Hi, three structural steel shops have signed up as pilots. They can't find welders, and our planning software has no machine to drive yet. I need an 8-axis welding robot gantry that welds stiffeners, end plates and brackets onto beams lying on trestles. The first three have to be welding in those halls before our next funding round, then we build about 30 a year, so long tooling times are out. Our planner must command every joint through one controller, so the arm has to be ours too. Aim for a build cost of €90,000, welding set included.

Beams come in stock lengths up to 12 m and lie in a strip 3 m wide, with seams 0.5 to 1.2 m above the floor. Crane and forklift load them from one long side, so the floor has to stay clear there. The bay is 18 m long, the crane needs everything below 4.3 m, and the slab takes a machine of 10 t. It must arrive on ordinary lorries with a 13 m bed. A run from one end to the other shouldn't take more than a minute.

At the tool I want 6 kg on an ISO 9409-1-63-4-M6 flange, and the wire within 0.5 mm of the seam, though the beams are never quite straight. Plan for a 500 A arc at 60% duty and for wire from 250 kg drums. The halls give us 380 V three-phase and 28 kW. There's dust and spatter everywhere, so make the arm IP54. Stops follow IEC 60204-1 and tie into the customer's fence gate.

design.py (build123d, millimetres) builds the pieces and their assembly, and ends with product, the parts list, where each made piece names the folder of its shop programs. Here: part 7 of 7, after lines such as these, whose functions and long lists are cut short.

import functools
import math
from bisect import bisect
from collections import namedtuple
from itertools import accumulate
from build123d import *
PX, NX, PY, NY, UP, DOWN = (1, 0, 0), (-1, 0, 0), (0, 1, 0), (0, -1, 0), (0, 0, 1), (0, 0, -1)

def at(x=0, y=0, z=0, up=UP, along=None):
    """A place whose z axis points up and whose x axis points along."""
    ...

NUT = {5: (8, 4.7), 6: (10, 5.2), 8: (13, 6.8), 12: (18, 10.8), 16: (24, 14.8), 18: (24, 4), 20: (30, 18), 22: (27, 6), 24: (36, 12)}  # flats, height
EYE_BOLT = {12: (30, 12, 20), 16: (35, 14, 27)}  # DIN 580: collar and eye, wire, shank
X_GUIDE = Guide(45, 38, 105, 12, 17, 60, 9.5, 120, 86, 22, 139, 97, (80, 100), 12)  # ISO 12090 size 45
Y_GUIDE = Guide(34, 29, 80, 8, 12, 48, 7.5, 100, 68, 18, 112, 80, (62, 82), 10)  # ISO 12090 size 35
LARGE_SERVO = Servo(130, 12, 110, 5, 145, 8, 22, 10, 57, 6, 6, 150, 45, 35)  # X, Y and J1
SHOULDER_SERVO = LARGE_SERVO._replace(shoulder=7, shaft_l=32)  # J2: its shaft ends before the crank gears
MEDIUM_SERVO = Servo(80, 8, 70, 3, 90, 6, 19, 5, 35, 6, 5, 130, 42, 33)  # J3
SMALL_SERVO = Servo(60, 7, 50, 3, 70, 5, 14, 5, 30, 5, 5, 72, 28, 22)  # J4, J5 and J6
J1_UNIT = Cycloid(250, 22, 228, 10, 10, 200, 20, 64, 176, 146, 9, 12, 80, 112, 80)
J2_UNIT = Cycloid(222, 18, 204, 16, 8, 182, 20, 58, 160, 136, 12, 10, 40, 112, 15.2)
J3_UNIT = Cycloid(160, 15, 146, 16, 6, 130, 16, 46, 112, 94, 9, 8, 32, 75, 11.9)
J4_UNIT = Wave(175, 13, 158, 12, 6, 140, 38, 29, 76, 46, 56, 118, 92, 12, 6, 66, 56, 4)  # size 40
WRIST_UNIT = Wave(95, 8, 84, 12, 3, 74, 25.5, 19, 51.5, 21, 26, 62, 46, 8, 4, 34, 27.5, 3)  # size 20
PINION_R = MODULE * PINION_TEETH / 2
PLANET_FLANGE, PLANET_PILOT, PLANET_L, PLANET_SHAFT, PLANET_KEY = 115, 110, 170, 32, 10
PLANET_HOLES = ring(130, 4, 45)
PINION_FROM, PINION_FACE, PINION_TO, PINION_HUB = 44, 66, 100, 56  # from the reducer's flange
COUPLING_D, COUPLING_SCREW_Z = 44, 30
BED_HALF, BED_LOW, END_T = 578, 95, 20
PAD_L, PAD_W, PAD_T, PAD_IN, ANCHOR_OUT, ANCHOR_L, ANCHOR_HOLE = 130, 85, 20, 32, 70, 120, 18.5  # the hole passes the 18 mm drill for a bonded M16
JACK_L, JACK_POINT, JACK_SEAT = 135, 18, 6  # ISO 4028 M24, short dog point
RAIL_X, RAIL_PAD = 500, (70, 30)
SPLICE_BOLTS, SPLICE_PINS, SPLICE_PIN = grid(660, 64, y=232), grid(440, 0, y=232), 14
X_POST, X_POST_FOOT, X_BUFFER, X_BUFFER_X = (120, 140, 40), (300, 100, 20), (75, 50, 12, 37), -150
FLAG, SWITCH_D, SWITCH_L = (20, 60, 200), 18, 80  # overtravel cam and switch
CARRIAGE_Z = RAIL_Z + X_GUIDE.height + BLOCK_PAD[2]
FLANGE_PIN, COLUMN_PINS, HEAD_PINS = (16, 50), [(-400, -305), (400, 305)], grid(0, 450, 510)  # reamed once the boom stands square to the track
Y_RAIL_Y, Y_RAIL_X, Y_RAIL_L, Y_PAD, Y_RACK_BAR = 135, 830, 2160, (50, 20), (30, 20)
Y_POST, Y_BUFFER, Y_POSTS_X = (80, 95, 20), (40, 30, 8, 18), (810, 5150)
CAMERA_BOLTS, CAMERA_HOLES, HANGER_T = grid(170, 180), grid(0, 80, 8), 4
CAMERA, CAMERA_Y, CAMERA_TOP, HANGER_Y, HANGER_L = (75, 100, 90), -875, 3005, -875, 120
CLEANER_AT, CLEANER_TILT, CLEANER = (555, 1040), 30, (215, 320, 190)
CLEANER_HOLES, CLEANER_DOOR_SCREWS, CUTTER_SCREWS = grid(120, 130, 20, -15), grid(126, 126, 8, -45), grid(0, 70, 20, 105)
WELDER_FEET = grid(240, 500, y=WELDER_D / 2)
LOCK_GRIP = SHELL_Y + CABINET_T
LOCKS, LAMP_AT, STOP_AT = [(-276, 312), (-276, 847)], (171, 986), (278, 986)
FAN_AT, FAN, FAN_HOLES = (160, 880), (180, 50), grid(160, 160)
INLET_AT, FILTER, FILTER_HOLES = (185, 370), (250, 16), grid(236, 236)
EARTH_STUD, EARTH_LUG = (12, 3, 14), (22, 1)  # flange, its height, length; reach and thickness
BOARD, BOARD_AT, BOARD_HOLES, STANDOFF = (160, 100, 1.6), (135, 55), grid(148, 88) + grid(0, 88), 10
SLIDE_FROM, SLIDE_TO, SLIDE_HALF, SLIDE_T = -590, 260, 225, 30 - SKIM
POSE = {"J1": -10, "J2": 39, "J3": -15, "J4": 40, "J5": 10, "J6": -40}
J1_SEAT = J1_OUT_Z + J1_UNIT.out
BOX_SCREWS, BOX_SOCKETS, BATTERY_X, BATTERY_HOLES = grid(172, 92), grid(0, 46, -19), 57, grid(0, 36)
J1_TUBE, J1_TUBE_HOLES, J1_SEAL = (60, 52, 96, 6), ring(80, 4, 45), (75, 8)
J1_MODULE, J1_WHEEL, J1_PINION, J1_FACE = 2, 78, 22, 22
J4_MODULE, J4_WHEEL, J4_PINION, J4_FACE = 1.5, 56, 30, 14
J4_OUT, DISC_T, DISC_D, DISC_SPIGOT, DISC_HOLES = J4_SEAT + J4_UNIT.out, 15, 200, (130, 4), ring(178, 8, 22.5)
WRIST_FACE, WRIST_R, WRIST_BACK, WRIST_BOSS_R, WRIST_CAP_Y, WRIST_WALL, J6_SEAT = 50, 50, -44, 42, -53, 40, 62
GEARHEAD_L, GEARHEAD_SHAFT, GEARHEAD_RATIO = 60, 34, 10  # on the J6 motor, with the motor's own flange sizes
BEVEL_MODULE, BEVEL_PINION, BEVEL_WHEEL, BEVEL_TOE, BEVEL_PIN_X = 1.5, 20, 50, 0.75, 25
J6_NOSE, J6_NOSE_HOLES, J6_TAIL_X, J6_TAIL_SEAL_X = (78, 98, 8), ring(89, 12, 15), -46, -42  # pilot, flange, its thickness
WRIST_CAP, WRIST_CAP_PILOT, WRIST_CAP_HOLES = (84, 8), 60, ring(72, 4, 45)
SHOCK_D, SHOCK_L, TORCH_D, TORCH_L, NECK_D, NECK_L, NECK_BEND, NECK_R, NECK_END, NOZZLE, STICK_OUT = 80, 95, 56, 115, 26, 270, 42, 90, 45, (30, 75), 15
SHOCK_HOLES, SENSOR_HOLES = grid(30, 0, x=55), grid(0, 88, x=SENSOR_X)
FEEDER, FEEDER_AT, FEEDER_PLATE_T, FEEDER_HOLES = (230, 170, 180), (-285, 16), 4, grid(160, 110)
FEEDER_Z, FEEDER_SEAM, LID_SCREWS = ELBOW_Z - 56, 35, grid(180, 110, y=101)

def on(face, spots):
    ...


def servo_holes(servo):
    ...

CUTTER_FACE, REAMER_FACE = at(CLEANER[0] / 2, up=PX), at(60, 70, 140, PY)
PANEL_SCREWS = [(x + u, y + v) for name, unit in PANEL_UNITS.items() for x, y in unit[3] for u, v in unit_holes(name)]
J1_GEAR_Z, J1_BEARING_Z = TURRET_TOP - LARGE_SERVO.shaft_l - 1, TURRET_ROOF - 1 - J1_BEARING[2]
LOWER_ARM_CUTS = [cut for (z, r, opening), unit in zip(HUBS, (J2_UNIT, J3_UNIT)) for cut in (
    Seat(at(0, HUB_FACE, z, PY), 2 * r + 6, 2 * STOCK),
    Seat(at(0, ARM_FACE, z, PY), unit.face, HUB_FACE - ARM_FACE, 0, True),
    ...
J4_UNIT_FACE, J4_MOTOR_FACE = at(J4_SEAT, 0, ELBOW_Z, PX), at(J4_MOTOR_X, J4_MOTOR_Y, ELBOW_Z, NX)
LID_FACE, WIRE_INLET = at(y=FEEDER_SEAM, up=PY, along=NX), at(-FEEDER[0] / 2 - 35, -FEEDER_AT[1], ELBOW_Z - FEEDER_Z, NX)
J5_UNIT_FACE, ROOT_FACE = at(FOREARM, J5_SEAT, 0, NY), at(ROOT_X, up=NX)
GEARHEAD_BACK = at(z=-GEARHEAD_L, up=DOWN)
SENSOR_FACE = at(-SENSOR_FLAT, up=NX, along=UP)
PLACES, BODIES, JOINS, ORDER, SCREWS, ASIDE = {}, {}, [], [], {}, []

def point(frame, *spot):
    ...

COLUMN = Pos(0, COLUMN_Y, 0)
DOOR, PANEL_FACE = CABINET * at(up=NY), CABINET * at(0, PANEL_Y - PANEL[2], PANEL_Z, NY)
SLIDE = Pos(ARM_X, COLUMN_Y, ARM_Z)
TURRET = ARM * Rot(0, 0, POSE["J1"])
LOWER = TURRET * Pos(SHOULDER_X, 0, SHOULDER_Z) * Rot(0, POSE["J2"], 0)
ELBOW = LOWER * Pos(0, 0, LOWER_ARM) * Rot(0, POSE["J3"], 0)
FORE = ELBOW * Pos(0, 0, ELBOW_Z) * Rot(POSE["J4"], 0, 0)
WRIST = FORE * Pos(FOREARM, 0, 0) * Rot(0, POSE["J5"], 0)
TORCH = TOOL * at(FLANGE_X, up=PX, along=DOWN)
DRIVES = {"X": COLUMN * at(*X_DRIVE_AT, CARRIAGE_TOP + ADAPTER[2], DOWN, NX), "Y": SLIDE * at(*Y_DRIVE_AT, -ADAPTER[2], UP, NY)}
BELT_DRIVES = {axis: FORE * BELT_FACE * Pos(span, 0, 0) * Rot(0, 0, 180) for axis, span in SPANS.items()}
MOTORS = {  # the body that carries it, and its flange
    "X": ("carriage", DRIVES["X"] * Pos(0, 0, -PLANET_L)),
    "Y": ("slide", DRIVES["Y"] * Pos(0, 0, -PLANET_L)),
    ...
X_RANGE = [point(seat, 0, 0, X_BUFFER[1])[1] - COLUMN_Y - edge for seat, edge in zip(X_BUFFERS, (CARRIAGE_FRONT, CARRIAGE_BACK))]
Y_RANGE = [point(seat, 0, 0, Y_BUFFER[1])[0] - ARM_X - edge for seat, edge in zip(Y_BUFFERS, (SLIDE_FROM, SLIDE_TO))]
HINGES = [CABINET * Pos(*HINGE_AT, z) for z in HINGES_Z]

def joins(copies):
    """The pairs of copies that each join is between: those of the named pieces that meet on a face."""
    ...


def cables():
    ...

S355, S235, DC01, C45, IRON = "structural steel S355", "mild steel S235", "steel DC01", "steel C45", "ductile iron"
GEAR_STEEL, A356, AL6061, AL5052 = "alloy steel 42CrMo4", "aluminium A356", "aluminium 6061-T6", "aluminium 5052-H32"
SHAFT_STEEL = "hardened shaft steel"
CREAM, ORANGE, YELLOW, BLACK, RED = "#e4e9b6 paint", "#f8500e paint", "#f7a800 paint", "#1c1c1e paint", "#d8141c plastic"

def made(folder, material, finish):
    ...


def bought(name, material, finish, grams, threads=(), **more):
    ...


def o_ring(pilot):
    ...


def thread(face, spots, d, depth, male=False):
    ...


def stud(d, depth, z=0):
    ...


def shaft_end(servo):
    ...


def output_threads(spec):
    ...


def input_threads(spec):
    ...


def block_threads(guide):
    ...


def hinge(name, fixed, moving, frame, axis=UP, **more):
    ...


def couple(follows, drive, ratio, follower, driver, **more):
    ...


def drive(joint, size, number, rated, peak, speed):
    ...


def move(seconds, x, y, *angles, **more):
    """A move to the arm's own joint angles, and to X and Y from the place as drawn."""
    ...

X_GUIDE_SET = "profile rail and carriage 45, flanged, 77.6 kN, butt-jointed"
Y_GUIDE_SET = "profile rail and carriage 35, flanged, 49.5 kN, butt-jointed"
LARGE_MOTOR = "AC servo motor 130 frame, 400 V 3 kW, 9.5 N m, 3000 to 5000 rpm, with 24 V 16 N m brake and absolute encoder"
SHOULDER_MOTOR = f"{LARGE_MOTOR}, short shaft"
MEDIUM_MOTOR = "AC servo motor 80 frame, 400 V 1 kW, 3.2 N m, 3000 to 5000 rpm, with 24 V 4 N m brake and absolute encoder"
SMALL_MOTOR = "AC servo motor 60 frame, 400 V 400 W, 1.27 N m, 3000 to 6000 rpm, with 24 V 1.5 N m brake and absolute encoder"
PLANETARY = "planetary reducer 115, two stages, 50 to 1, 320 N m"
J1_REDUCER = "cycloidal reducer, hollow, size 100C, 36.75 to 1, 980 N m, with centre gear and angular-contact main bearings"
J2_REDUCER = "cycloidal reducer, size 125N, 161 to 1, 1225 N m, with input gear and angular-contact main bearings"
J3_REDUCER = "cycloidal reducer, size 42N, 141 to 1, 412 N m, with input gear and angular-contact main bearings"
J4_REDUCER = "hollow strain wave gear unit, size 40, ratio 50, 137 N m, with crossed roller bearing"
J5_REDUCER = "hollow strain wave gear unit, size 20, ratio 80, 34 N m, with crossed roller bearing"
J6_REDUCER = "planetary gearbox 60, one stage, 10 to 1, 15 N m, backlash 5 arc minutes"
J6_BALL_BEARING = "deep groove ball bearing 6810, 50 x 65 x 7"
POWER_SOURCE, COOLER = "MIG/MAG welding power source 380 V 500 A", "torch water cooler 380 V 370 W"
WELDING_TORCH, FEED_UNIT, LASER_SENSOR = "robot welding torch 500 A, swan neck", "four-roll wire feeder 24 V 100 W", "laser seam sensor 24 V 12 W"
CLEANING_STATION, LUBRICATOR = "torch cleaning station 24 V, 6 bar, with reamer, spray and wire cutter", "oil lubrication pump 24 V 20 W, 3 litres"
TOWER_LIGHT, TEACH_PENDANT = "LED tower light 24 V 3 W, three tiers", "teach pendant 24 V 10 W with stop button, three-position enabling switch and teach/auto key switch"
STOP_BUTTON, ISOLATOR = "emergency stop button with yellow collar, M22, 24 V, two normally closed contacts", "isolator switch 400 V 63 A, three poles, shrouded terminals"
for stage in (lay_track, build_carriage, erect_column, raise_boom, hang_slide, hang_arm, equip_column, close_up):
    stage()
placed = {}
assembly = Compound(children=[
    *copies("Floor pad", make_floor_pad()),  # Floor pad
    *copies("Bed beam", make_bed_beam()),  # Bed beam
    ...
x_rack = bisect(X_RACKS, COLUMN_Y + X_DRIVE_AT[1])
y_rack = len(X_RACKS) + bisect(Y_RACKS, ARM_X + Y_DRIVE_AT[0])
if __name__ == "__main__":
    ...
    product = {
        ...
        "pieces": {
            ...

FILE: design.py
            "Camera pad": made("camera_pad", S355, YELLOW),
            "Camera arm flange": made("camera_arm_flange", S355, YELLOW),
            "Camera arm": made("camera_arm", S235, YELLOW),
            "Camera arm cap": made("camera_arm_cap", S235, YELLOW),
            "Camera arm gusset": made("foot_gusset", S355, YELLOW),
            "Camera hanger": made("camera_hanger", S235, YELLOW),
            "Slide plate": made("slide_plate", S355, YELLOW),
            "Slide lug": made("slide_lug", S355, YELLOW),
            "Chain outrigger": made("chain_outrigger", S355, YELLOW),
            "Chain mast": made("chain_mast", S235, ORANGE),
            "Chain jib": made("chain_jib", S235, ORANGE),
            "Cabinet shell": made("cabinet_shell", DC01, BLACK),
            "Cabinet roof": made("cabinet_roof", DC01, BLACK),
            "Cabinet lip": made("cabinet_lip", DC01, BLACK),
            "Cabinet floor": made("cabinet_floor", DC01, BLACK),
            "Cabinet foot": made("cabinet_foot", S235, BLACK),
            "Cabinet door": made("cabinet_door", DC01, ORANGE),
            "Mounting panel": made("mounting_panel", S235, "zinc steel"),
            "Pendant holder": made("pendant_holder", DC01, BLACK),
            "Brake board": made("brake_board", "FR4", "green plastic"),
            "Arm base": made("arm_base", IRON, ORANGE),
            "Connector plate": made("connector_plate", DC01, BLACK),
            "J1 cable tube": made("j1_cable_tube", C45, "steel"),
            "Turret": made("turret", IRON, ORANGE),
            "J1 pinion": made("j1_pinion", GEAR_STEEL, "steel"),
            "J1 pinion washer": made("j1_pinion_washer", S235, "blackened steel"),
            "Lifting bracket": made("lifting_bracket", S355, ORANGE),
            "Lower arm": made("lower_arm", IRON, ORANGE),
            "Shoulder cap": made("shoulder_cap", DC01, ORANGE),
            "Elbow cap": made("elbow_cap", DC01, ORANGE),
            "Elbow housing": made("elbow_housing", A356, ORANGE),
            "J4 pinion": made("j4_pinion", GEAR_STEEL, "steel"),
            "J4 gear": made("j4_gear", GEAR_STEEL, "steel"),
            "Small end washer": made("small_end_washer", S235, "blackened steel"),
            "J4 output disc": made("j4_output_disc", AL6061, ORANGE),
            "J4 cable tube": made("j4_cable_tube", C45, "steel"),
            "Feeder bracket": made("feeder_bracket", S235, BLACK),
            "Lead bracket": made("lead_bracket", DC01, ORANGE),
            "Forearm tube": made("forearm_tube", AL6061, ORANGE),
            "Forearm": made("forearm", A356, ORANGE),
            "Wrist motor plate": made("wrist_motor_plate", S235, "blackened steel"),
            "Gearhead plate": made("gearhead_plate", S235, "blackened steel"),
            "Belt cover": made("belt_cover", A356, ORANGE),

            "Wrist housing": made("wrist_housing", A356, BLACK),
            "Wrist cap": made("wrist_cap", AL6061, ORANGE),
            "J6 drive shaft": made("j6_drive_shaft", SHAFT_STEEL, "steel"),
            "Tool flange": made("tool_flange", C45, "blackened steel"),
            "J6 bearing housing": made("j6_bearing_housing", AL6061, BLACK),
            "Sensor bracket": made("sensor_bracket", AL5052, BLACK),
            "Anchor stud": {"bought": f"ROD M16x{ANCHOR_L}", "finish": "zinc steel"},  # the end of a bonded anchor
            "Anchor nut": {"bought": "ISO4032 M16", "finish": "zinc steel"},
            "Jack screw": bought(f"levelling screw with dog point, ISO 4028 M24 x {JACK_L}", "steel", "blackened steel", 450, stud(24, JACK_L - JACK_SEAT, JACK_L - JACK_SEAT)),
            "Jack lock nut": {"bought": "ISO4035 M24", "finish": "blackened steel"},
            "Flange nut": {"bought": "ISO4032 M20", "finish": "blackened steel"},
            "Eye bolt nut": {"bought": "ISO4032 M12"},
            "Arm eye bolt nut": {"bought": "ISO4032 M16"},
            "Chain nut": {"bought": "ISO7040 M8"},
            "Earth nut": {"bought": "ISO4032 M6"},
            "Switch lock nut": bought("thin lock nut M18 x 1", "brass", "nickel", 8, thread(at(z=NUT[SWITCH_D][1]), [(0, 0)], SWITCH_D, NUT[SWITCH_D][1])),
            "Adapter washer": {"bought": "ISO7089 M10"},
            "Anchor washer": {"bought": "ISO7089 M16", "finish": "zinc steel"},
            "Cabinet washer": {"bought": "ISO7089 M8"},
            "Eye bolt washer": bought("large or penny washer ISO7093 M12, 37 x 3, zinc steel", "steel", "zinc steel", 22),
            "Rating plate rivet": {"bought": "RIVET 3x3", "finish": "aluminium"},
            "Earth stud": bought("weld-on earth stud M6 with flange", S235, "copper", 6, stud(6, EARTH_STUD[2] - EARTH_STUD[1], EARTH_STUD[2])),
            "Earth lug": bought("ring terminal M6 for 6 to 16 mm2", "copper", "nickel", 3),
            "Hose clamp": bought("hose clamp 40 with foot, rubber-lined", "steel", "black rubber", 30),  # band and lining as one
            "Loop clip": bought("cable clamp 12 with foot, rubber-lined", "steel", "black rubber", 7),  # band and lining as one
            "Loop clip nut": {"bought": "ISO7040 M5"},
            "Inlet filter": bought("cabinet inlet filter 250 x 250, with exchangeable G3 mat", "ABS", "grey plastic", 360, thread(at(z=12), FILTER_HOLES, 5, 12)),
            "Door gasket": bought("self-adhesive foam gasket strip 10 x 4.8", "EPDM foam", "black rubber", 25),  # drawn at its free thickness
            "Deck edging": bought("rubber edge grommet for a 180 x 220 window in 3 mm", "rubber", "black rubber", 52),
            "Slot edging": bought("rubber edge grommet for a 70 x 200 slot in 12 mm", "rubber", "black rubber", 55),
            "Hood edging": bought("rubber edge grommet for a 110 x 110 window in 1.5 mm", "rubber", "black rubber", 26),
            "Boom grommet": bought("rubber grommet for a 130 mm hole in 10 mm", "rubber", "black rubber", 45),
            "Liner grommet": bought("rubber grommet for a 40 mm hole in 4 mm", "rubber", "black rubber", 11),
            "J1 case O-ring": o_ring(J1_UNIT.pilot),
            "J2 case O-ring": o_ring(J2_UNIT.pilot),
            "J3 case O-ring": o_ring(J3_UNIT.pilot),
            "Large motor O-ring": o_ring(LARGE_SERVO.pilot),
            "Medium motor O-ring": o_ring(MEDIUM_SERVO.pilot),
            "J1 tube O-ring": o_ring(J1_TUBE[0]),
            "J4 housing O-ring": o_ring(J4_UNIT.pilot),
            "Small motor O-ring": o_ring(SMALL_SERVO.pilot),
            "Wrist cap O-ring": o_ring(WRIST_CAP_PILOT),
            "J6 housing O-ring": o_ring(J6_NOSE[0]),
            "Holder nut": {"bought": "ISO4032 M6"},
            "Panel nut": bought("panel nut M22 x 1.5", "brass", "nickel", 12, thread(at(z=NUT[22][1]), [(0, 0)], 22, NUT[22][1])),
            "Splice dowel": {"bought": f"ISO2338 {SPLICE_PIN}x{2 * END_T}"},
            "Flange dowel": {"bought": "ISO2338 {}x{}".format(*FLANGE_PIN)},
            "Arm dowel": {"bought": "ISO2338 8x24"},
            "Tool dowel": {"bought": "ISO2338 6x14"},
            "Bevel wheel pin": {"bought": "ISO2338 4x10"},
            "Eye bolt": bought("eye bolt DIN580 M12, 340 kg", "steel", "zinc steel", 180, stud(12, 20)),
            "Arm eye bolt": bought("eye bolt DIN580 M16, 700 kg", "steel", "zinc steel", 280, stud(16, EYE_BOLT[16][2])),
            "X rail": bought(X_GUIDE_SET, "bearing steel", "ground steel", 25500),
            "First near X rail": bought(X_GUIDE_SET, "bearing steel", "ground steel", 18500),
            "Last near X rail": bought(X_GUIDE_SET, "bearing steel", "ground steel", 18500),
            "First far X rail": bought(X_GUIDE_SET, "bearing steel", "ground steel", 29900),
            "Short X rail": bought(X_GUIDE_SET, "bearing steel", "ground steel", 7030),
            "X rail block": bought(X_GUIDE_SET, "bearing steel", "ground steel", 2790, block_threads(X_GUIDE)),
            "Y rail": bought(Y_GUIDE_SET, "bearing steel", "ground steel", 13600),
            "Y rail block": bought(Y_GUIDE_SET, "bearing steel", "ground steel", 1560, block_threads(Y_GUIDE)),
            "X buffer": bought("rubber buffer 75 x 50 M12", "rubber", "black rubber", 380, stud(*X_BUFFER[2:])),
            "Y buffer": bought("rubber buffer 40 x 30 M8", "rubber", "black rubber", 70, stud(*Y_BUFFER[2:])),
            "Overtravel switch": bought("inductive limit switch M18 x 1, 24 V, normally closed", "brass", "nickel", 80, stud(SWITCH_D, SWITCH_L, SWITCH_L)),
            "X chain fixed run": bought("energy chain 210 x 60, radius 220, closed, two dividers", "PA6-GF30", "#2b2d31 plastic", 20000),
            "X chain moving run": bought("energy chain 210 x 60, radius 220, closed, two dividers", "PA6-GF30", "#2b2d31 plastic", 17000),
            "Y chain fixed run": bought("energy chain 200 x 60, radius 125, closed, two dividers", "PA6-GF30", "#1e1f22 plastic", 3900),
            "Y chain moving run": bought("energy chain 200 x 60, radius 125, closed, two dividers", "PA6-GF30", "#1e1f22 plastic", 7500),
            "Planetary reducer housing": bought(PLANETARY, "steel", "grey steel", 6200, thread(at(), PLANET_HOLES, 8, 18) + thread(at(z=-PLANET_L, up=DOWN), servo_holes(LARGE_SERVO), 8, 18)),
            "Planetary reducer output": bought(PLANETARY, "steel", "steel", 2800, thread(at(z=PINION_TO - 1), [(0, 0)], 10, 26)),
            "Planetary reducer input": bought(PLANETARY, "steel", "steel", 550, thread(at(-COUPLING_D / 2, 0, COUPLING_SCREW_Z - PLANET_L, NX), [(0, 0)], 6, 11)),
            "Large servo stator": bought(LARGE_MOTOR, "steel", BLACK, 6200),
            "Large servo rotor": bought(LARGE_MOTOR, "steel", "steel", 2900, shaft_end(LARGE_SERVO)),
            "Large servo brake": bought(LARGE_MOTOR, "steel", BLACK, 1600),
            "Large servo encoder": bought(LARGE_MOTOR, "aluminium", BLACK, 300),
            "Shoulder servo stator": bought(SHOULDER_MOTOR, "steel", BLACK, 6200),
            "Shoulder servo rotor": bought(SHOULDER_MOTOR, "steel", "steel", 2830, shaft_end(SHOULDER_SERVO)),
            "Shoulder servo brake": bought(SHOULDER_MOTOR, "steel", BLACK, 1600),
            "Shoulder servo encoder": bought(SHOULDER_MOTOR, "aluminium", BLACK, 300),
            "Medium servo stator": bought(MEDIUM_MOTOR, "steel", BLACK, 2100),
            "Medium servo rotor": bought(MEDIUM_MOTOR, "steel", "steel", 950, shaft_end(MEDIUM_SERVO)),
            "Medium servo brake": bought(MEDIUM_MOTOR, "steel", BLACK, 700),
            "Medium servo encoder": bought(MEDIUM_MOTOR, "aluminium", BLACK, 150),
            "Small servo stator": bought(SMALL_MOTOR, "steel", BLACK, 780),
            "Small servo rotor": bought(SMALL_MOTOR, "steel", "steel", 340, shaft_end(SMALL_SERVO)),
            "Small servo brake": bought(SMALL_MOTOR, "steel", BLACK, 350),
            "Small servo encoder": bought(SMALL_MOTOR, "aluminium", BLACK, 70),
            "J1 reducer case": bought(J1_REDUCER, "steel", "blackened steel", 7500),
            "J1 reducer lip seal": bought(J1_REDUCER, "rubber NBR", "black rubber", 40),
            "J1 reducer carrier": bought(J1_REDUCER, "steel", "steel", 10500, output_threads(J1_UNIT)),
            "J1 centre gear": bought(J1_REDUCER, "steel", "steel", 2400),  # supplied loose, and drilled to order by its seller; its small gear, inside the reducer, is drawn without teeth
            "J2 reducer case": bought(J2_REDUCER, "steel", "blackened steel", 4700),
            "J2 reducer lip seal": bought(J2_REDUCER, "rubber NBR", "black rubber", 35),
            "J2 reducer carrier": bought(J2_REDUCER, "steel", "steel", 9000, output_threads(J2_UNIT)),
            "J2 input gear": bought(J2_REDUCER, "steel", "steel", 160),
            "J3 reducer case": bought(J3_REDUCER, "steel", "blackened steel", 2200),
            "J3 reducer lip seal": bought(J3_REDUCER, "rubber NBR", "black rubber", 25),
            "J3 reducer carrier": bought(J3_REDUCER, "steel", "steel", 3800, output_threads(J3_UNIT)),
            "J3 input gear": bought(J3_REDUCER, "steel", "steel", 160),
            "Large O-ring": {"bought": f"ORING {J2_UNIT.seal_ring}x3"},
            "Small O-ring": {"bought": f"ORING {J3_UNIT.seal_ring}x3"},
            "J1 tube seal": bought("rotary shaft seal 60 x 75 x 8, type A, nbr", "rubber NBR", "black rubber", 22),
            "J4 reducer housing": bought(J4_REDUCER, "alloy steel", "grey steel", 5300),
            "J4 reducer output": bought(J4_REDUCER, "bearing steel", "bright steel", 1700, output_threads(J4_UNIT)),
            "J4 wave generator": bought(J4_REDUCER, "alloy steel", "bright steel", 600, input_threads(J4_UNIT)),
            "J5 reducer housing": bought(J5_REDUCER, "alloy steel", "blackened steel", 938),
            "J5 reducer output": bought(J5_REDUCER, "bearing steel", "bright steel", 276, output_threads(WRIST_UNIT)),
            "J5 wave generator": bought(J5_REDUCER, "alloy steel", "bright steel", 120, input_threads(WRIST_UNIT)),
            "J6 gearhead housing": bought(J6_REDUCER, "aluminium", "aluminium", 600, [hole for face in (at(), GEARHEAD_BACK) for hole in thread(face, servo_holes(SMALL_SERVO), 5, 12)]),
            "J6 gearhead output": bought(J6_REDUCER, "steel", "steel", 220),
            "J6 gearhead input": bought(J6_REDUCER, "steel", "steel", 80),
            "J6 bearing outer ring": bought(J6_BALL_BEARING, "bearing steel", "ground steel", 29),
            "J6 bearing inner ring": bought(J6_BALL_BEARING, "bearing steel", "ground steel", 23),
            "Tube seal": bought("rotary shaft seal 45 x 55 x 7, type A, nbr", "rubber NBR", "black rubber", 10),
            "J6 seal": bought("rotary shaft seal 55 x 68 x 8, type A, nbr", "rubber NBR", "black rubber", 18),
            "J1 bearing outer ring": bought("deep groove ball bearing 6816, 80 x 100 x 10", "bearing steel", "ground steel", 85),
            "J1 bearing inner ring": bought("deep groove ball bearing 6816, 80 x 100 x 10", "bearing steel", "ground steel", 70),
            "Wrist bearing outer ring": {"bought": "BEARING 6901"},
            "Wrist bearing inner ring": {"bought": "BEARING 6901"},
            "Pulley bearing outer ring": {"bought": "BEARING 6801"},
            "Pulley bearing inner ring": {"bought": "BEARING 6801"},
            "Bevel pinion": bought("bevel gear, module 1.5, 20 teeth, case-hardened, bore 12 with two flats", "steel", "steel", 40),  # bored to order by its seller
            "Bevel wheel": bought("bevel gear, module 1.5, 50 teeth, case-hardened, bore 50", "steel", "steel", 180),  # lapped with its pinion and bored to order by its seller; its hub is left soft, and is drilled and reamed in place on the spindle
            "Motor pulley": bought("timing pulley HTD 5M, 30 teeth, 9 mm belt, bore 14, keyway", "aluminium 6061", "aluminium", 55, thread(at(-21, up=NX), [(0, 0)], 4, 14)),
            "J5 pulley": bought("timing pulley HTD 5M, 30 teeth, 9 mm belt, flanged hub, bore 21", "aluminium 6061", "aluminium", 60),  # bored and drilled to order by its seller
            "J6 pulley": bought("timing pulley GT3 5M, 44 teeth, 9 mm belt, bore 12 with two flats", "aluminium 6061", "aluminium", 125, thread(at(-21, up=NX), [(0, 0)], 4, 16.5)),
            "Gearhead pulley": bought("timing pulley GT3 5M, 44 teeth, 9 mm belt, bore 14, keyway", "aluminium 6061", "aluminium", 122, thread(at(-21, up=NX), [(0, 0)], 4, 14)),
            "J5 belt": bought("timing belt HTD 5M, 9 wide, endless, 925 long", "rubber", "black rubber", 28, flexible=True),
            "J6 belt": bought("timing belt GT3 5M, 9 wide, endless, 1200 long", "rubber", "black rubber", 40, flexible=True),
            "Grommet": bought("rubber grommet for a 40 mm hole in 3 mm", "rubber", "black rubber", 10),
            "Elbow grommet": bought("rubber grommet for a 52 mm hole in 4 mm", "rubber", "black rubber", 14),
            "Forearm grommet": bought("rubber grommet for a 25 mm hole in 13 mm", "rubber", "black rubber", 7),
            "Cabinet grommet": bought("membrane cable entry grommet for a 130 mm hole in 2 mm, 17 cables, IP54", "rubber", "black rubber", 110),
            "Encoder battery": bought("encoder backup battery 3.6 V 7.8 Ah with protection, in its holder", "ABS", "black plastic", 110, thread(at(z=10), BATTERY_HOLES, 5, 10)),
            "Arm connector": bought("keyed heavy-duty connector size 16 B, 690 V, 12 contacts of 40 A, 8 of 16 A and earth, with plug", "aluminium", "#8a8d90 paint", 620),
            "Arm signal connector": bought("keyed heavy-duty connector size 16 B, 250 V, 72 contacts of 10 A and earth, with plug", "aluminium", "#8a8d90 paint", 560),
            "Cabinet connector": bought("keyed circular connector M22, 60 V 4 A, with plug", "PA6", "yellow plastic", 60, stud(22, 20)),
            "Wire feeder": bought(FEED_UNIT, "aluminium", BLACK, 5200, thread(at(z=12), FEEDER_HOLES, 6, 12) + thread(LID_FACE, LID_SCREWS, 4, 12) + thread(WIRE_INLET, [(0, 0)], 12, 15)),
            "Feeder lid": bought(FEED_UNIT, "ABS", RED, 600),
            "Feeder window": bought(FEED_UNIT, "PC", "#55585c plastic", 50),
            "Liner coupling": bought(FEED_UNIT, "PA6", "yellow plastic", 60, stud(12, 12)),
            "Shock sensor": bought("torch shock sensor, hollow and insulated, 24 V", "aluminium", "aluminium", 750, thread(at(z=SHOCK_L), [(0, 0)], 30, 20) + thread(SENSOR_FACE, SHOCK_HOLES, 6, 12)),
            "Torch body": bought(WELDING_TORCH, "PA6-GF30", "black plastic", 450, stud(30, 18)),
            "Torch nut": bought(WELDING_TORCH, "PA6-GF30", RED, 60),
            "Torch neck": bought(WELDING_TORCH, "brass", "brass", 520),
            "Gas nozzle": bought(WELDING_TORCH, "copper", "nickel", 90),
            "Contact tip": bought(WELDING_TORCH, "copper", "copper", 30),
            "Seam sensor": bought(LASER_SENSOR, "aluminium", "#d8141c paint", 850, thread(at(z=12), SENSOR_HOLES, 6, 12)),
            "Seam sensor window": bought(LASER_SENSOR, "glass", "#d5dde2 plastic", 20),
            "Locating camera": bought("3D time-of-flight locating camera 24 V 24 W, 0.5 to 4 m, field of view 100 x 70 degrees", "aluminium", "#c9c4c0 paint", 900, thread(at(y=HANGER_Y - CAMERA_Y), CAMERA_HOLES, 6, 12)),
            "Cooler case": bought(COOLER, "steel", "#47474a paint", 19000, thread(at(z=14), WELDER_FEET, 8, 14)),  # pump, tank and radiator as one with the case
            "Cooler front": bought(COOLER, "ABS", RED, 900),
            "Cooler grille": bought(COOLER, "ABS", "black plastic", 600),
            "Power source case": bought(POWER_SOURCE, "steel", "#47474a paint", 50000),  # the inverter as one with its case
            "Power source front": bought(POWER_SOURCE, "ABS", RED, 1200),
            "Power source grille": bought(POWER_SOURCE, "ABS", "black plastic", 800),
            "Power source panel": bought(POWER_SOURCE, "PC", "#b5cfe2 plastic", 700),
            "Wire drum": bought("welding wire drum 250 kg, 1.2 mm, with hood", "steel", "#b08a55 paint", 258000),  # a fibre drum and its steel wire as one
            "Drum hood": bought("welding wire drum 250 kg, 1.2 mm, with hood", "PC", "#cfd6da plastic", 1500),
            "Torch cleaner": bought(CLEANING_STATION, "aluminium", "#0b63ad paint", 9000, thread(at(z=16), CLEANER_HOLES, 8, 16) + thread(at(z=CLEANER[2] - 6), CLEANER_DOOR_SCREWS, 4, 12) + thread(CUTTER_FACE, CUTTER_SCREWS, 6, 12) + thread(REAMER_FACE, [(0, 0)], 20, 24)),
            "Cleaner door": bought(CLEANING_STATION, "steel", "white paint", 300),
            "Cleaner reamer": bought(CLEANING_STATION, "aluminium", "aluminium", 800, stud(20, 20)),
            "Wire cutter": bought(CLEANING_STATION, "aluminium", "#9a9a98 paint", 2600),
            "Oil pump": bought(LUBRICATOR, "aluminium", YELLOW, 2300),
            "Oil tank": bought(LUBRICATOR, "PC", "#9a6a1c plastic", 3000),  # weighed full of oil
            "Hinge pin": bought("weld-on cabinet hinge with tabs, 14 x 80", S235, BLACK, 52),
            "Hinge barrel": bought("weld-on cabinet hinge with tabs, 14 x 80", S235, ORANGE, 40),
            "Lock barrel": bought("quarter-turn cam lock M22", "zinc", "chrome", 45, stud(22, LOCK_GRIP - 0.1)),
            "Lock plug": bought("quarter-turn cam lock M22", "zinc", "chrome", 28, thread(at(z=11 - LOCK_GRIP), [(0, 0)], 5, 13.5)),
            "Lock cam": bought("cam 59 for a quarter-turn lock, square 8", "steel", "zinc steel", 28),
            "Pilot lamp": bought("signal lamp 22 mm, LED, 24 V 0.5 W, green", "PC", "#c8f7c0 plastic", 25, stud(22, 45)),
            "Stop button body": bought(STOP_BUTTON, "PA6", "yellow plastic", 45, stud(22, 50)),
            "Stop button head": bought(STOP_BUTTON, "PA6", RED, 14),
            "Isolator body": bought(ISOLATOR, "PA6 V0", "yellow plastic", 260, stud(22, 60)),
            "Isolator knob": bought(ISOLATOR, "PA6 V0", RED, 40),
            "Tower light base": bought(TOWER_LIGHT, "ABS", "white plastic", 220, stud(22, 16)),
            "Tower light green": bought(TOWER_LIGHT, "PC", "#0c8a4a plastic", 50),
            "Tower light amber": bought(TOWER_LIGHT, "PC", "#f57a10 plastic", 50),
            "Tower light red": bought(TOWER_LIGHT, "PC", RED, 50),
            "Tower light cap": bought(TOWER_LIGHT, "ABS", "white plastic", 12),
            "Cabinet fan": bought("fan 180 x 50, 24 V 24 W, 400 m3/h", "PBT", "black plastic", 800, thread(at(z=12), FAN_HOLES, 5, 12)),
            "Large servo drive": bought("EtherCAT servo drive 400 V 3 kW, 12 A, 30 A peak, safe torque off, DC link terminals, brake contact", "aluminium", "#303236 plastic", 2700),
            "Small servo drive": bought("EtherCAT servo drive 400 V 750 W, 3.5 A, 10 A peak, safe torque off, DC link terminals, brake contact", "aluminium", "#303236 plastic", 1200),
            "Motion controller": bought("robot motion controller, 8 axes, EtherCAT, 24 V 35 W", "aluminium", "aluminium", 2000),
            "Power supply": bought("power supply 380 V to 24 V 20 A", "aluminium", "aluminium", 1200),
            "Braking resistor": bought("braking resistor 40 ohm 500 W with thermal switch", "aluminium", "aluminium", 700),
            "Mains filter": bought("three-phase mains filter 400 V 63 A", "steel", "zinc steel", 2300),
            "Circuit breaker": bought("circuit breaker 400 V 40 A, three poles", "PA6 V0", "white plastic", 700),
            "Control breaker": bought("circuit breaker 400 V 10 A, three poles", "PA6 V0", "white plastic", 350),
            "Contactor": bought("contactor 400 V 40 A, 24 V coil, mirror contact", "PA6 V0", "grey plastic", 1000),
            "Safety relay": bought("configurable dual-channel safety relay 24 V, with mode, enabling and reset inputs, instant and delayed contacts", "PA6 V0", "yellow plastic", 520),
            "Terminal strip": bought("two-level terminal strip 250 V 20 A, 84 ways, 8 of them with 2 A fuses", "PA6 V0", "grey plastic", 650),
            "Power terminal strip": bought("terminal strip 800 V 41 A, 36 ways, with cover", "PA6 V0", "grey plastic", 600),
            "Travel encoder battery": bought("encoder backup battery 3.6 V 2.6 Ah with protection, in its holder", "ABS", "black plastic", 60),
            "Board standoff": bought("hexagon standoff M3 x 10, male and female", "brass", "nickel", 2, stud(3, 6) + thread(at(z=STANDOFF), [(0, 0)], 3, 8)),
            "Pendant case": bought(TEACH_PENDANT, "ABS", "black plastic", 1000),
            "Pendant keypad": bought(TEACH_PENDANT, "PC", "#cfd6dc plastic", 150),
            "Pendant screen": bought(TEACH_PENDANT, "glass", "#9fb8c8 plastic", 150),
            "Pendant stop": bought(TEACH_PENDANT, "PA6", RED, 14),
            **{name: {"bought": f"{standard} M{d}x{length}", "finish": "zinc steel" if standard == "ISO7380" else "blackened steel"} for name, (standard, d, length) in SCREWS.items()},
        },
        "bodies": BODIES,
        "joins": joins(placed),
        "joints": [
            {"name": "X", "type": "slide", "on": "track", "moves": "carriage", "at": point(COLUMN, -RAIL_X, 0, CARRIAGE_Z), "axis": PY, "range": X_RANGE},
            {"name": "Y", "type": "slide", "on": "carriage", "moves": "slide", "at": point(SLIDE, 0, -Y_RAIL_Y, SLIDE_T), "axis": PX, "range": Y_RANGE},
            hinge("J1", "slide", "turret", TURRET * Pos(0, 0, J1_SEAT)),
            hinge("J2", "turret", "lower arm", LOWER, PY),  # within the ranges, the controller also keeps the arm off the boom, camera and column
            hinge("J3", "lower arm", "elbow", ELBOW, PY),
            hinge("J4", "elbow", "forearm", FORE * Pos(J4_OUT, 0, 0), PX),
            hinge("J5", "forearm", "wrist", WRIST, PY),
            hinge("J6", "wrist", "tool", TORCH),
            *(hinge(f"{axis} pinion", MOTORS[axis][0], f"{axis} pinion", frame) for axis, frame in DRIVES.items()),
            *(hinge(f"{axis} rotor", body, f"{axis} rotor", flange) for axis, (body, flange) in MOTORS.items()),
            hinge("J1 input", "turret", "J1 input", TURRET * Pos(0, 0, J1_GEAR_Z)),
            hinge("J4 input", "elbow", "J4 input", ELBOW * J4_UNIT_FACE),
            hinge("J5 input", "forearm", "J5 input", FORE * J5_UNIT_FACE, DOWN),
            hinge("J6 gearhead", "forearm", "J6 gearhead", BELT_DRIVES["J6"]),
            hinge("J6 shaft", "wrist", "J6 shaft", WRIST * Pos(0, WRIST_WALL, 0), PY),
            hinge("door", "carriage", "door", HINGES[0], range=[0, 217], after={"lower lock": 90, "upper lock": 90}, lifts_off=True, holds_by="hand"),
            *(hinge(lock, "door", lock, face, range=[0, 90], holds_by="hand") for lock, face in zip(("lower lock", "upper lock"), on(DOOR, LOCKS))),  # the gasket's push holds a shut cam by friction
        ],
        "stops": [{"joint": axis, "at": end, "between": [moving, f"{axis} buffer-{k}"]}
                  for axis, ends, moving in (("X", X_RANGE, "Carriage plate-1"), ("Y", Y_RANGE, "Slide plate-1")) for k, end in enumerate(ends, 1)],
        "couples": [
            couple("X pinion", "X", -math.degrees(1 / PINION_R), "Rack pinion-1", f"Rack-{x_rack}"),
            couple("Y pinion", "Y", -math.degrees(1 / PINION_R), "Rack pinion-2", f"Rack-{y_rack}"),
            couple("X rotor", "X pinion", 50, "Planetary reducer input-1", "Planetary reducer output-1", unit=True),
            couple("Y rotor", "Y pinion", 50, "Planetary reducer input-2", "Planetary reducer output-2", unit=True),
            couple("J1 input", "J1", 36.75, "J1 centre gear-1", "J1 reducer carrier-1", unit=True),
            couple("J1 rotor", "J1 input", J1_WHEEL / J1_PINION, "J1 pinion-1", "J1 centre gear-1"),
            couple("J2 rotor", "J2", -161, "J2 input gear-1", "J2 reducer carrier-1", unit=True),
            couple("J3 rotor", "J3", 141, "J3 input gear-1", "J3 reducer carrier-1", unit=True),
            couple("J4 input", "J4", -50, "J4 wave generator-1", "J4 reducer output-1", unit=True),
            couple("J4 rotor", "J4 input", -J4_WHEEL / J4_PINION, "J4 pinion-1", "J4 gear-1"),
            couple("J5 input", "J5", -80, "J5 wave generator-1", "J5 reducer output-1", unit=True),
            couple("J5 rotor", "J5 input", 1, "Motor pulley-1", "J5 pulley-1", belt="J5 belt-1"),
            couple("J6 shaft", "J6", -BEVEL_WHEEL / BEVEL_PINION, "Bevel pinion-1", "Bevel wheel-1"),
            couple("J6 gearhead", "J6 shaft", 1, "Gearhead pulley-1", "J6 pulley-1", belt="J6 belt-1"),  # it also turns once with each turn of J5
            couple("J6 rotor", "J6 gearhead", GEARHEAD_RATIO, "J6 gearhead input-1", "J6 gearhead output-1", unit=True),
        ],
        "drives": [  # the motors of J1 to J4 are ordered with shaft seals, and the arm's gears run in sealed grease; racks and Y blocks are greased by hand
            drive("X", "Large", 1, 8000, 14000, 235),
            drive("Y", "Large", 2, 8000, 14000, 235),
            drive("J1", "Large", 3, 950, 2400, 170),
            drive("J2", "Shoulder", 1, 1200, 3000, 170),
            drive("J3", "Medium", 1, 360, 1000, 200),
            drive("J4", "Small", 1, 76, 216, 350),
            drive("J5", "Small", 2, 34, 74, 350),
            {**drive("J6", "Small", 3, 25, 56, 540), "with": "J5"},
        ],
        "tools": [{"on": "Tool flange-1", "at": point(TORCH), "payload_kg": 6}],
        # Supply: 380 V, three phases, 63 A on 16 mm2, through the X chain straight to the isolator, then the filter.
        #   Earth: from the power strip to the panel's screw and to studs on the shell, door and column; the bed's stud goes to the works' earth.
        #   Breaker 1 (40 A, 6 mm2): contactors 1 and 2 in series to the five large drives, and by control breaker 2 (10 A, 1.5 mm2) to the three small ones.
        #   Breaker 2 (40 A, 6 mm2): contactor 3 to the power source and cooler. The power source's own 24 V 5 A feeder drive runs the wire feeder and gas valve.
        #     Its 500 A at 60 % duty go to the feeder and come back from the work on 120 mm2 each.
        #   Control breaker 1 (10 A): power supply, 24 V 20 A: controller 1.5 A, drive logic 3.2 A, brakes 5 A, safety relay, contactors, lamps and fan 2.5 A,
        #   and by the terminal strip's fused ways camera 1 A, pump 0.8 A, seam sensor 0.5 A, pendant 0.4 A, switches and cleaner 1 A.
        # Motors: large drives 1 to 5 (12 A, 30 A peak) feed X, Y, J1, J2 and J3, small drives 1 to 3 (3.5 A, 10 A peak) J4, J5 and J6.
        #   The large drives share one DC link, and drive 5's chopper burns its surplus in the braking resistor (15 kW peak); the small drives' capacitors take their own.
        #   X and Y have one hybrid cable each. The arm's 18 phases pass the arm connector, its brakes and encoders the signal connector.
        #   One battery in the arm's base keeps the count of J1 to J6, one in the cabinet that of X and Y.
        # Brakes: each has its own fuse and 24 V clamp on the brake board, and is switched in both leads: plus by its drive's brake contact, minus by the board.
        #   The board also switches the tower light and feeds the lamp and fan, behind a fuse of their own.
        # Stop circuit, two channels: the door's and the pendant's buttons always; by the pendant's key the fence's gate (auto) or the enabling switch (teach, 250 mm/s, no arc).
        #   At once the safety relay drops contactor 3 and the power source's weld enable (arc, wire and gas), cuts the 24 V of the cleaner's spring-return valves,
        #   and has the controller brake all axes. After 0.5 s it opens the brakes' supply, safe torque off and contactors 1 and 2 (IEC 60204-1 category 1).
        #   It closes again only on the reset button outside the fence, with the contactors' mirror contacts closed.
        # Controller inputs: safety relay, both overtravel switches, shock sensor, seam sensor, camera and pendant, by the terminal strip.
        # All the cores of a run are drawn as one cable on one terminal or plug
        # The ties that relieve the cables at the chains' ends, under the shelf, on the mast and on the forearm aren't drawn
        # The spatter sleeve round the J5 and J6 cables' loop, which the loop clips squeeze, isn't drawn
        "cables": cables(),
        "order": ORDER,
        "show": [
            move(1.5, 0, 0, 0, 30, -38, 0, -40, 180),
            move(2.5, 4300, 0, 0, 30, -38, 0, -40, 180, steady=True),
            move(1, 4300, 0, -60, 10, -40, 95, -60, 90),
            move(1.5, 4300, -800, 50, 10, -40, -95, -60, 330),
            move(1.8, 0, 0, *POSE.values()),
        ],
        "tolerances": {"together": [["Slide plate", "Arm base"], ["Forearm tube", "Forearm"], ["Column foot", "Column plinth"], ["Head flange", "Head flange"]]},
        "stands": False,
        "mounted": [copy for copy in BODIES["track"] if copy.startswith(("Anchor stud", "Floor pad"))],  # the studs, bonded into the slab, hold the bed's feet down
        "spec": {"grams": 9_000_000, "volts": 380, "watts": 28000},
    }
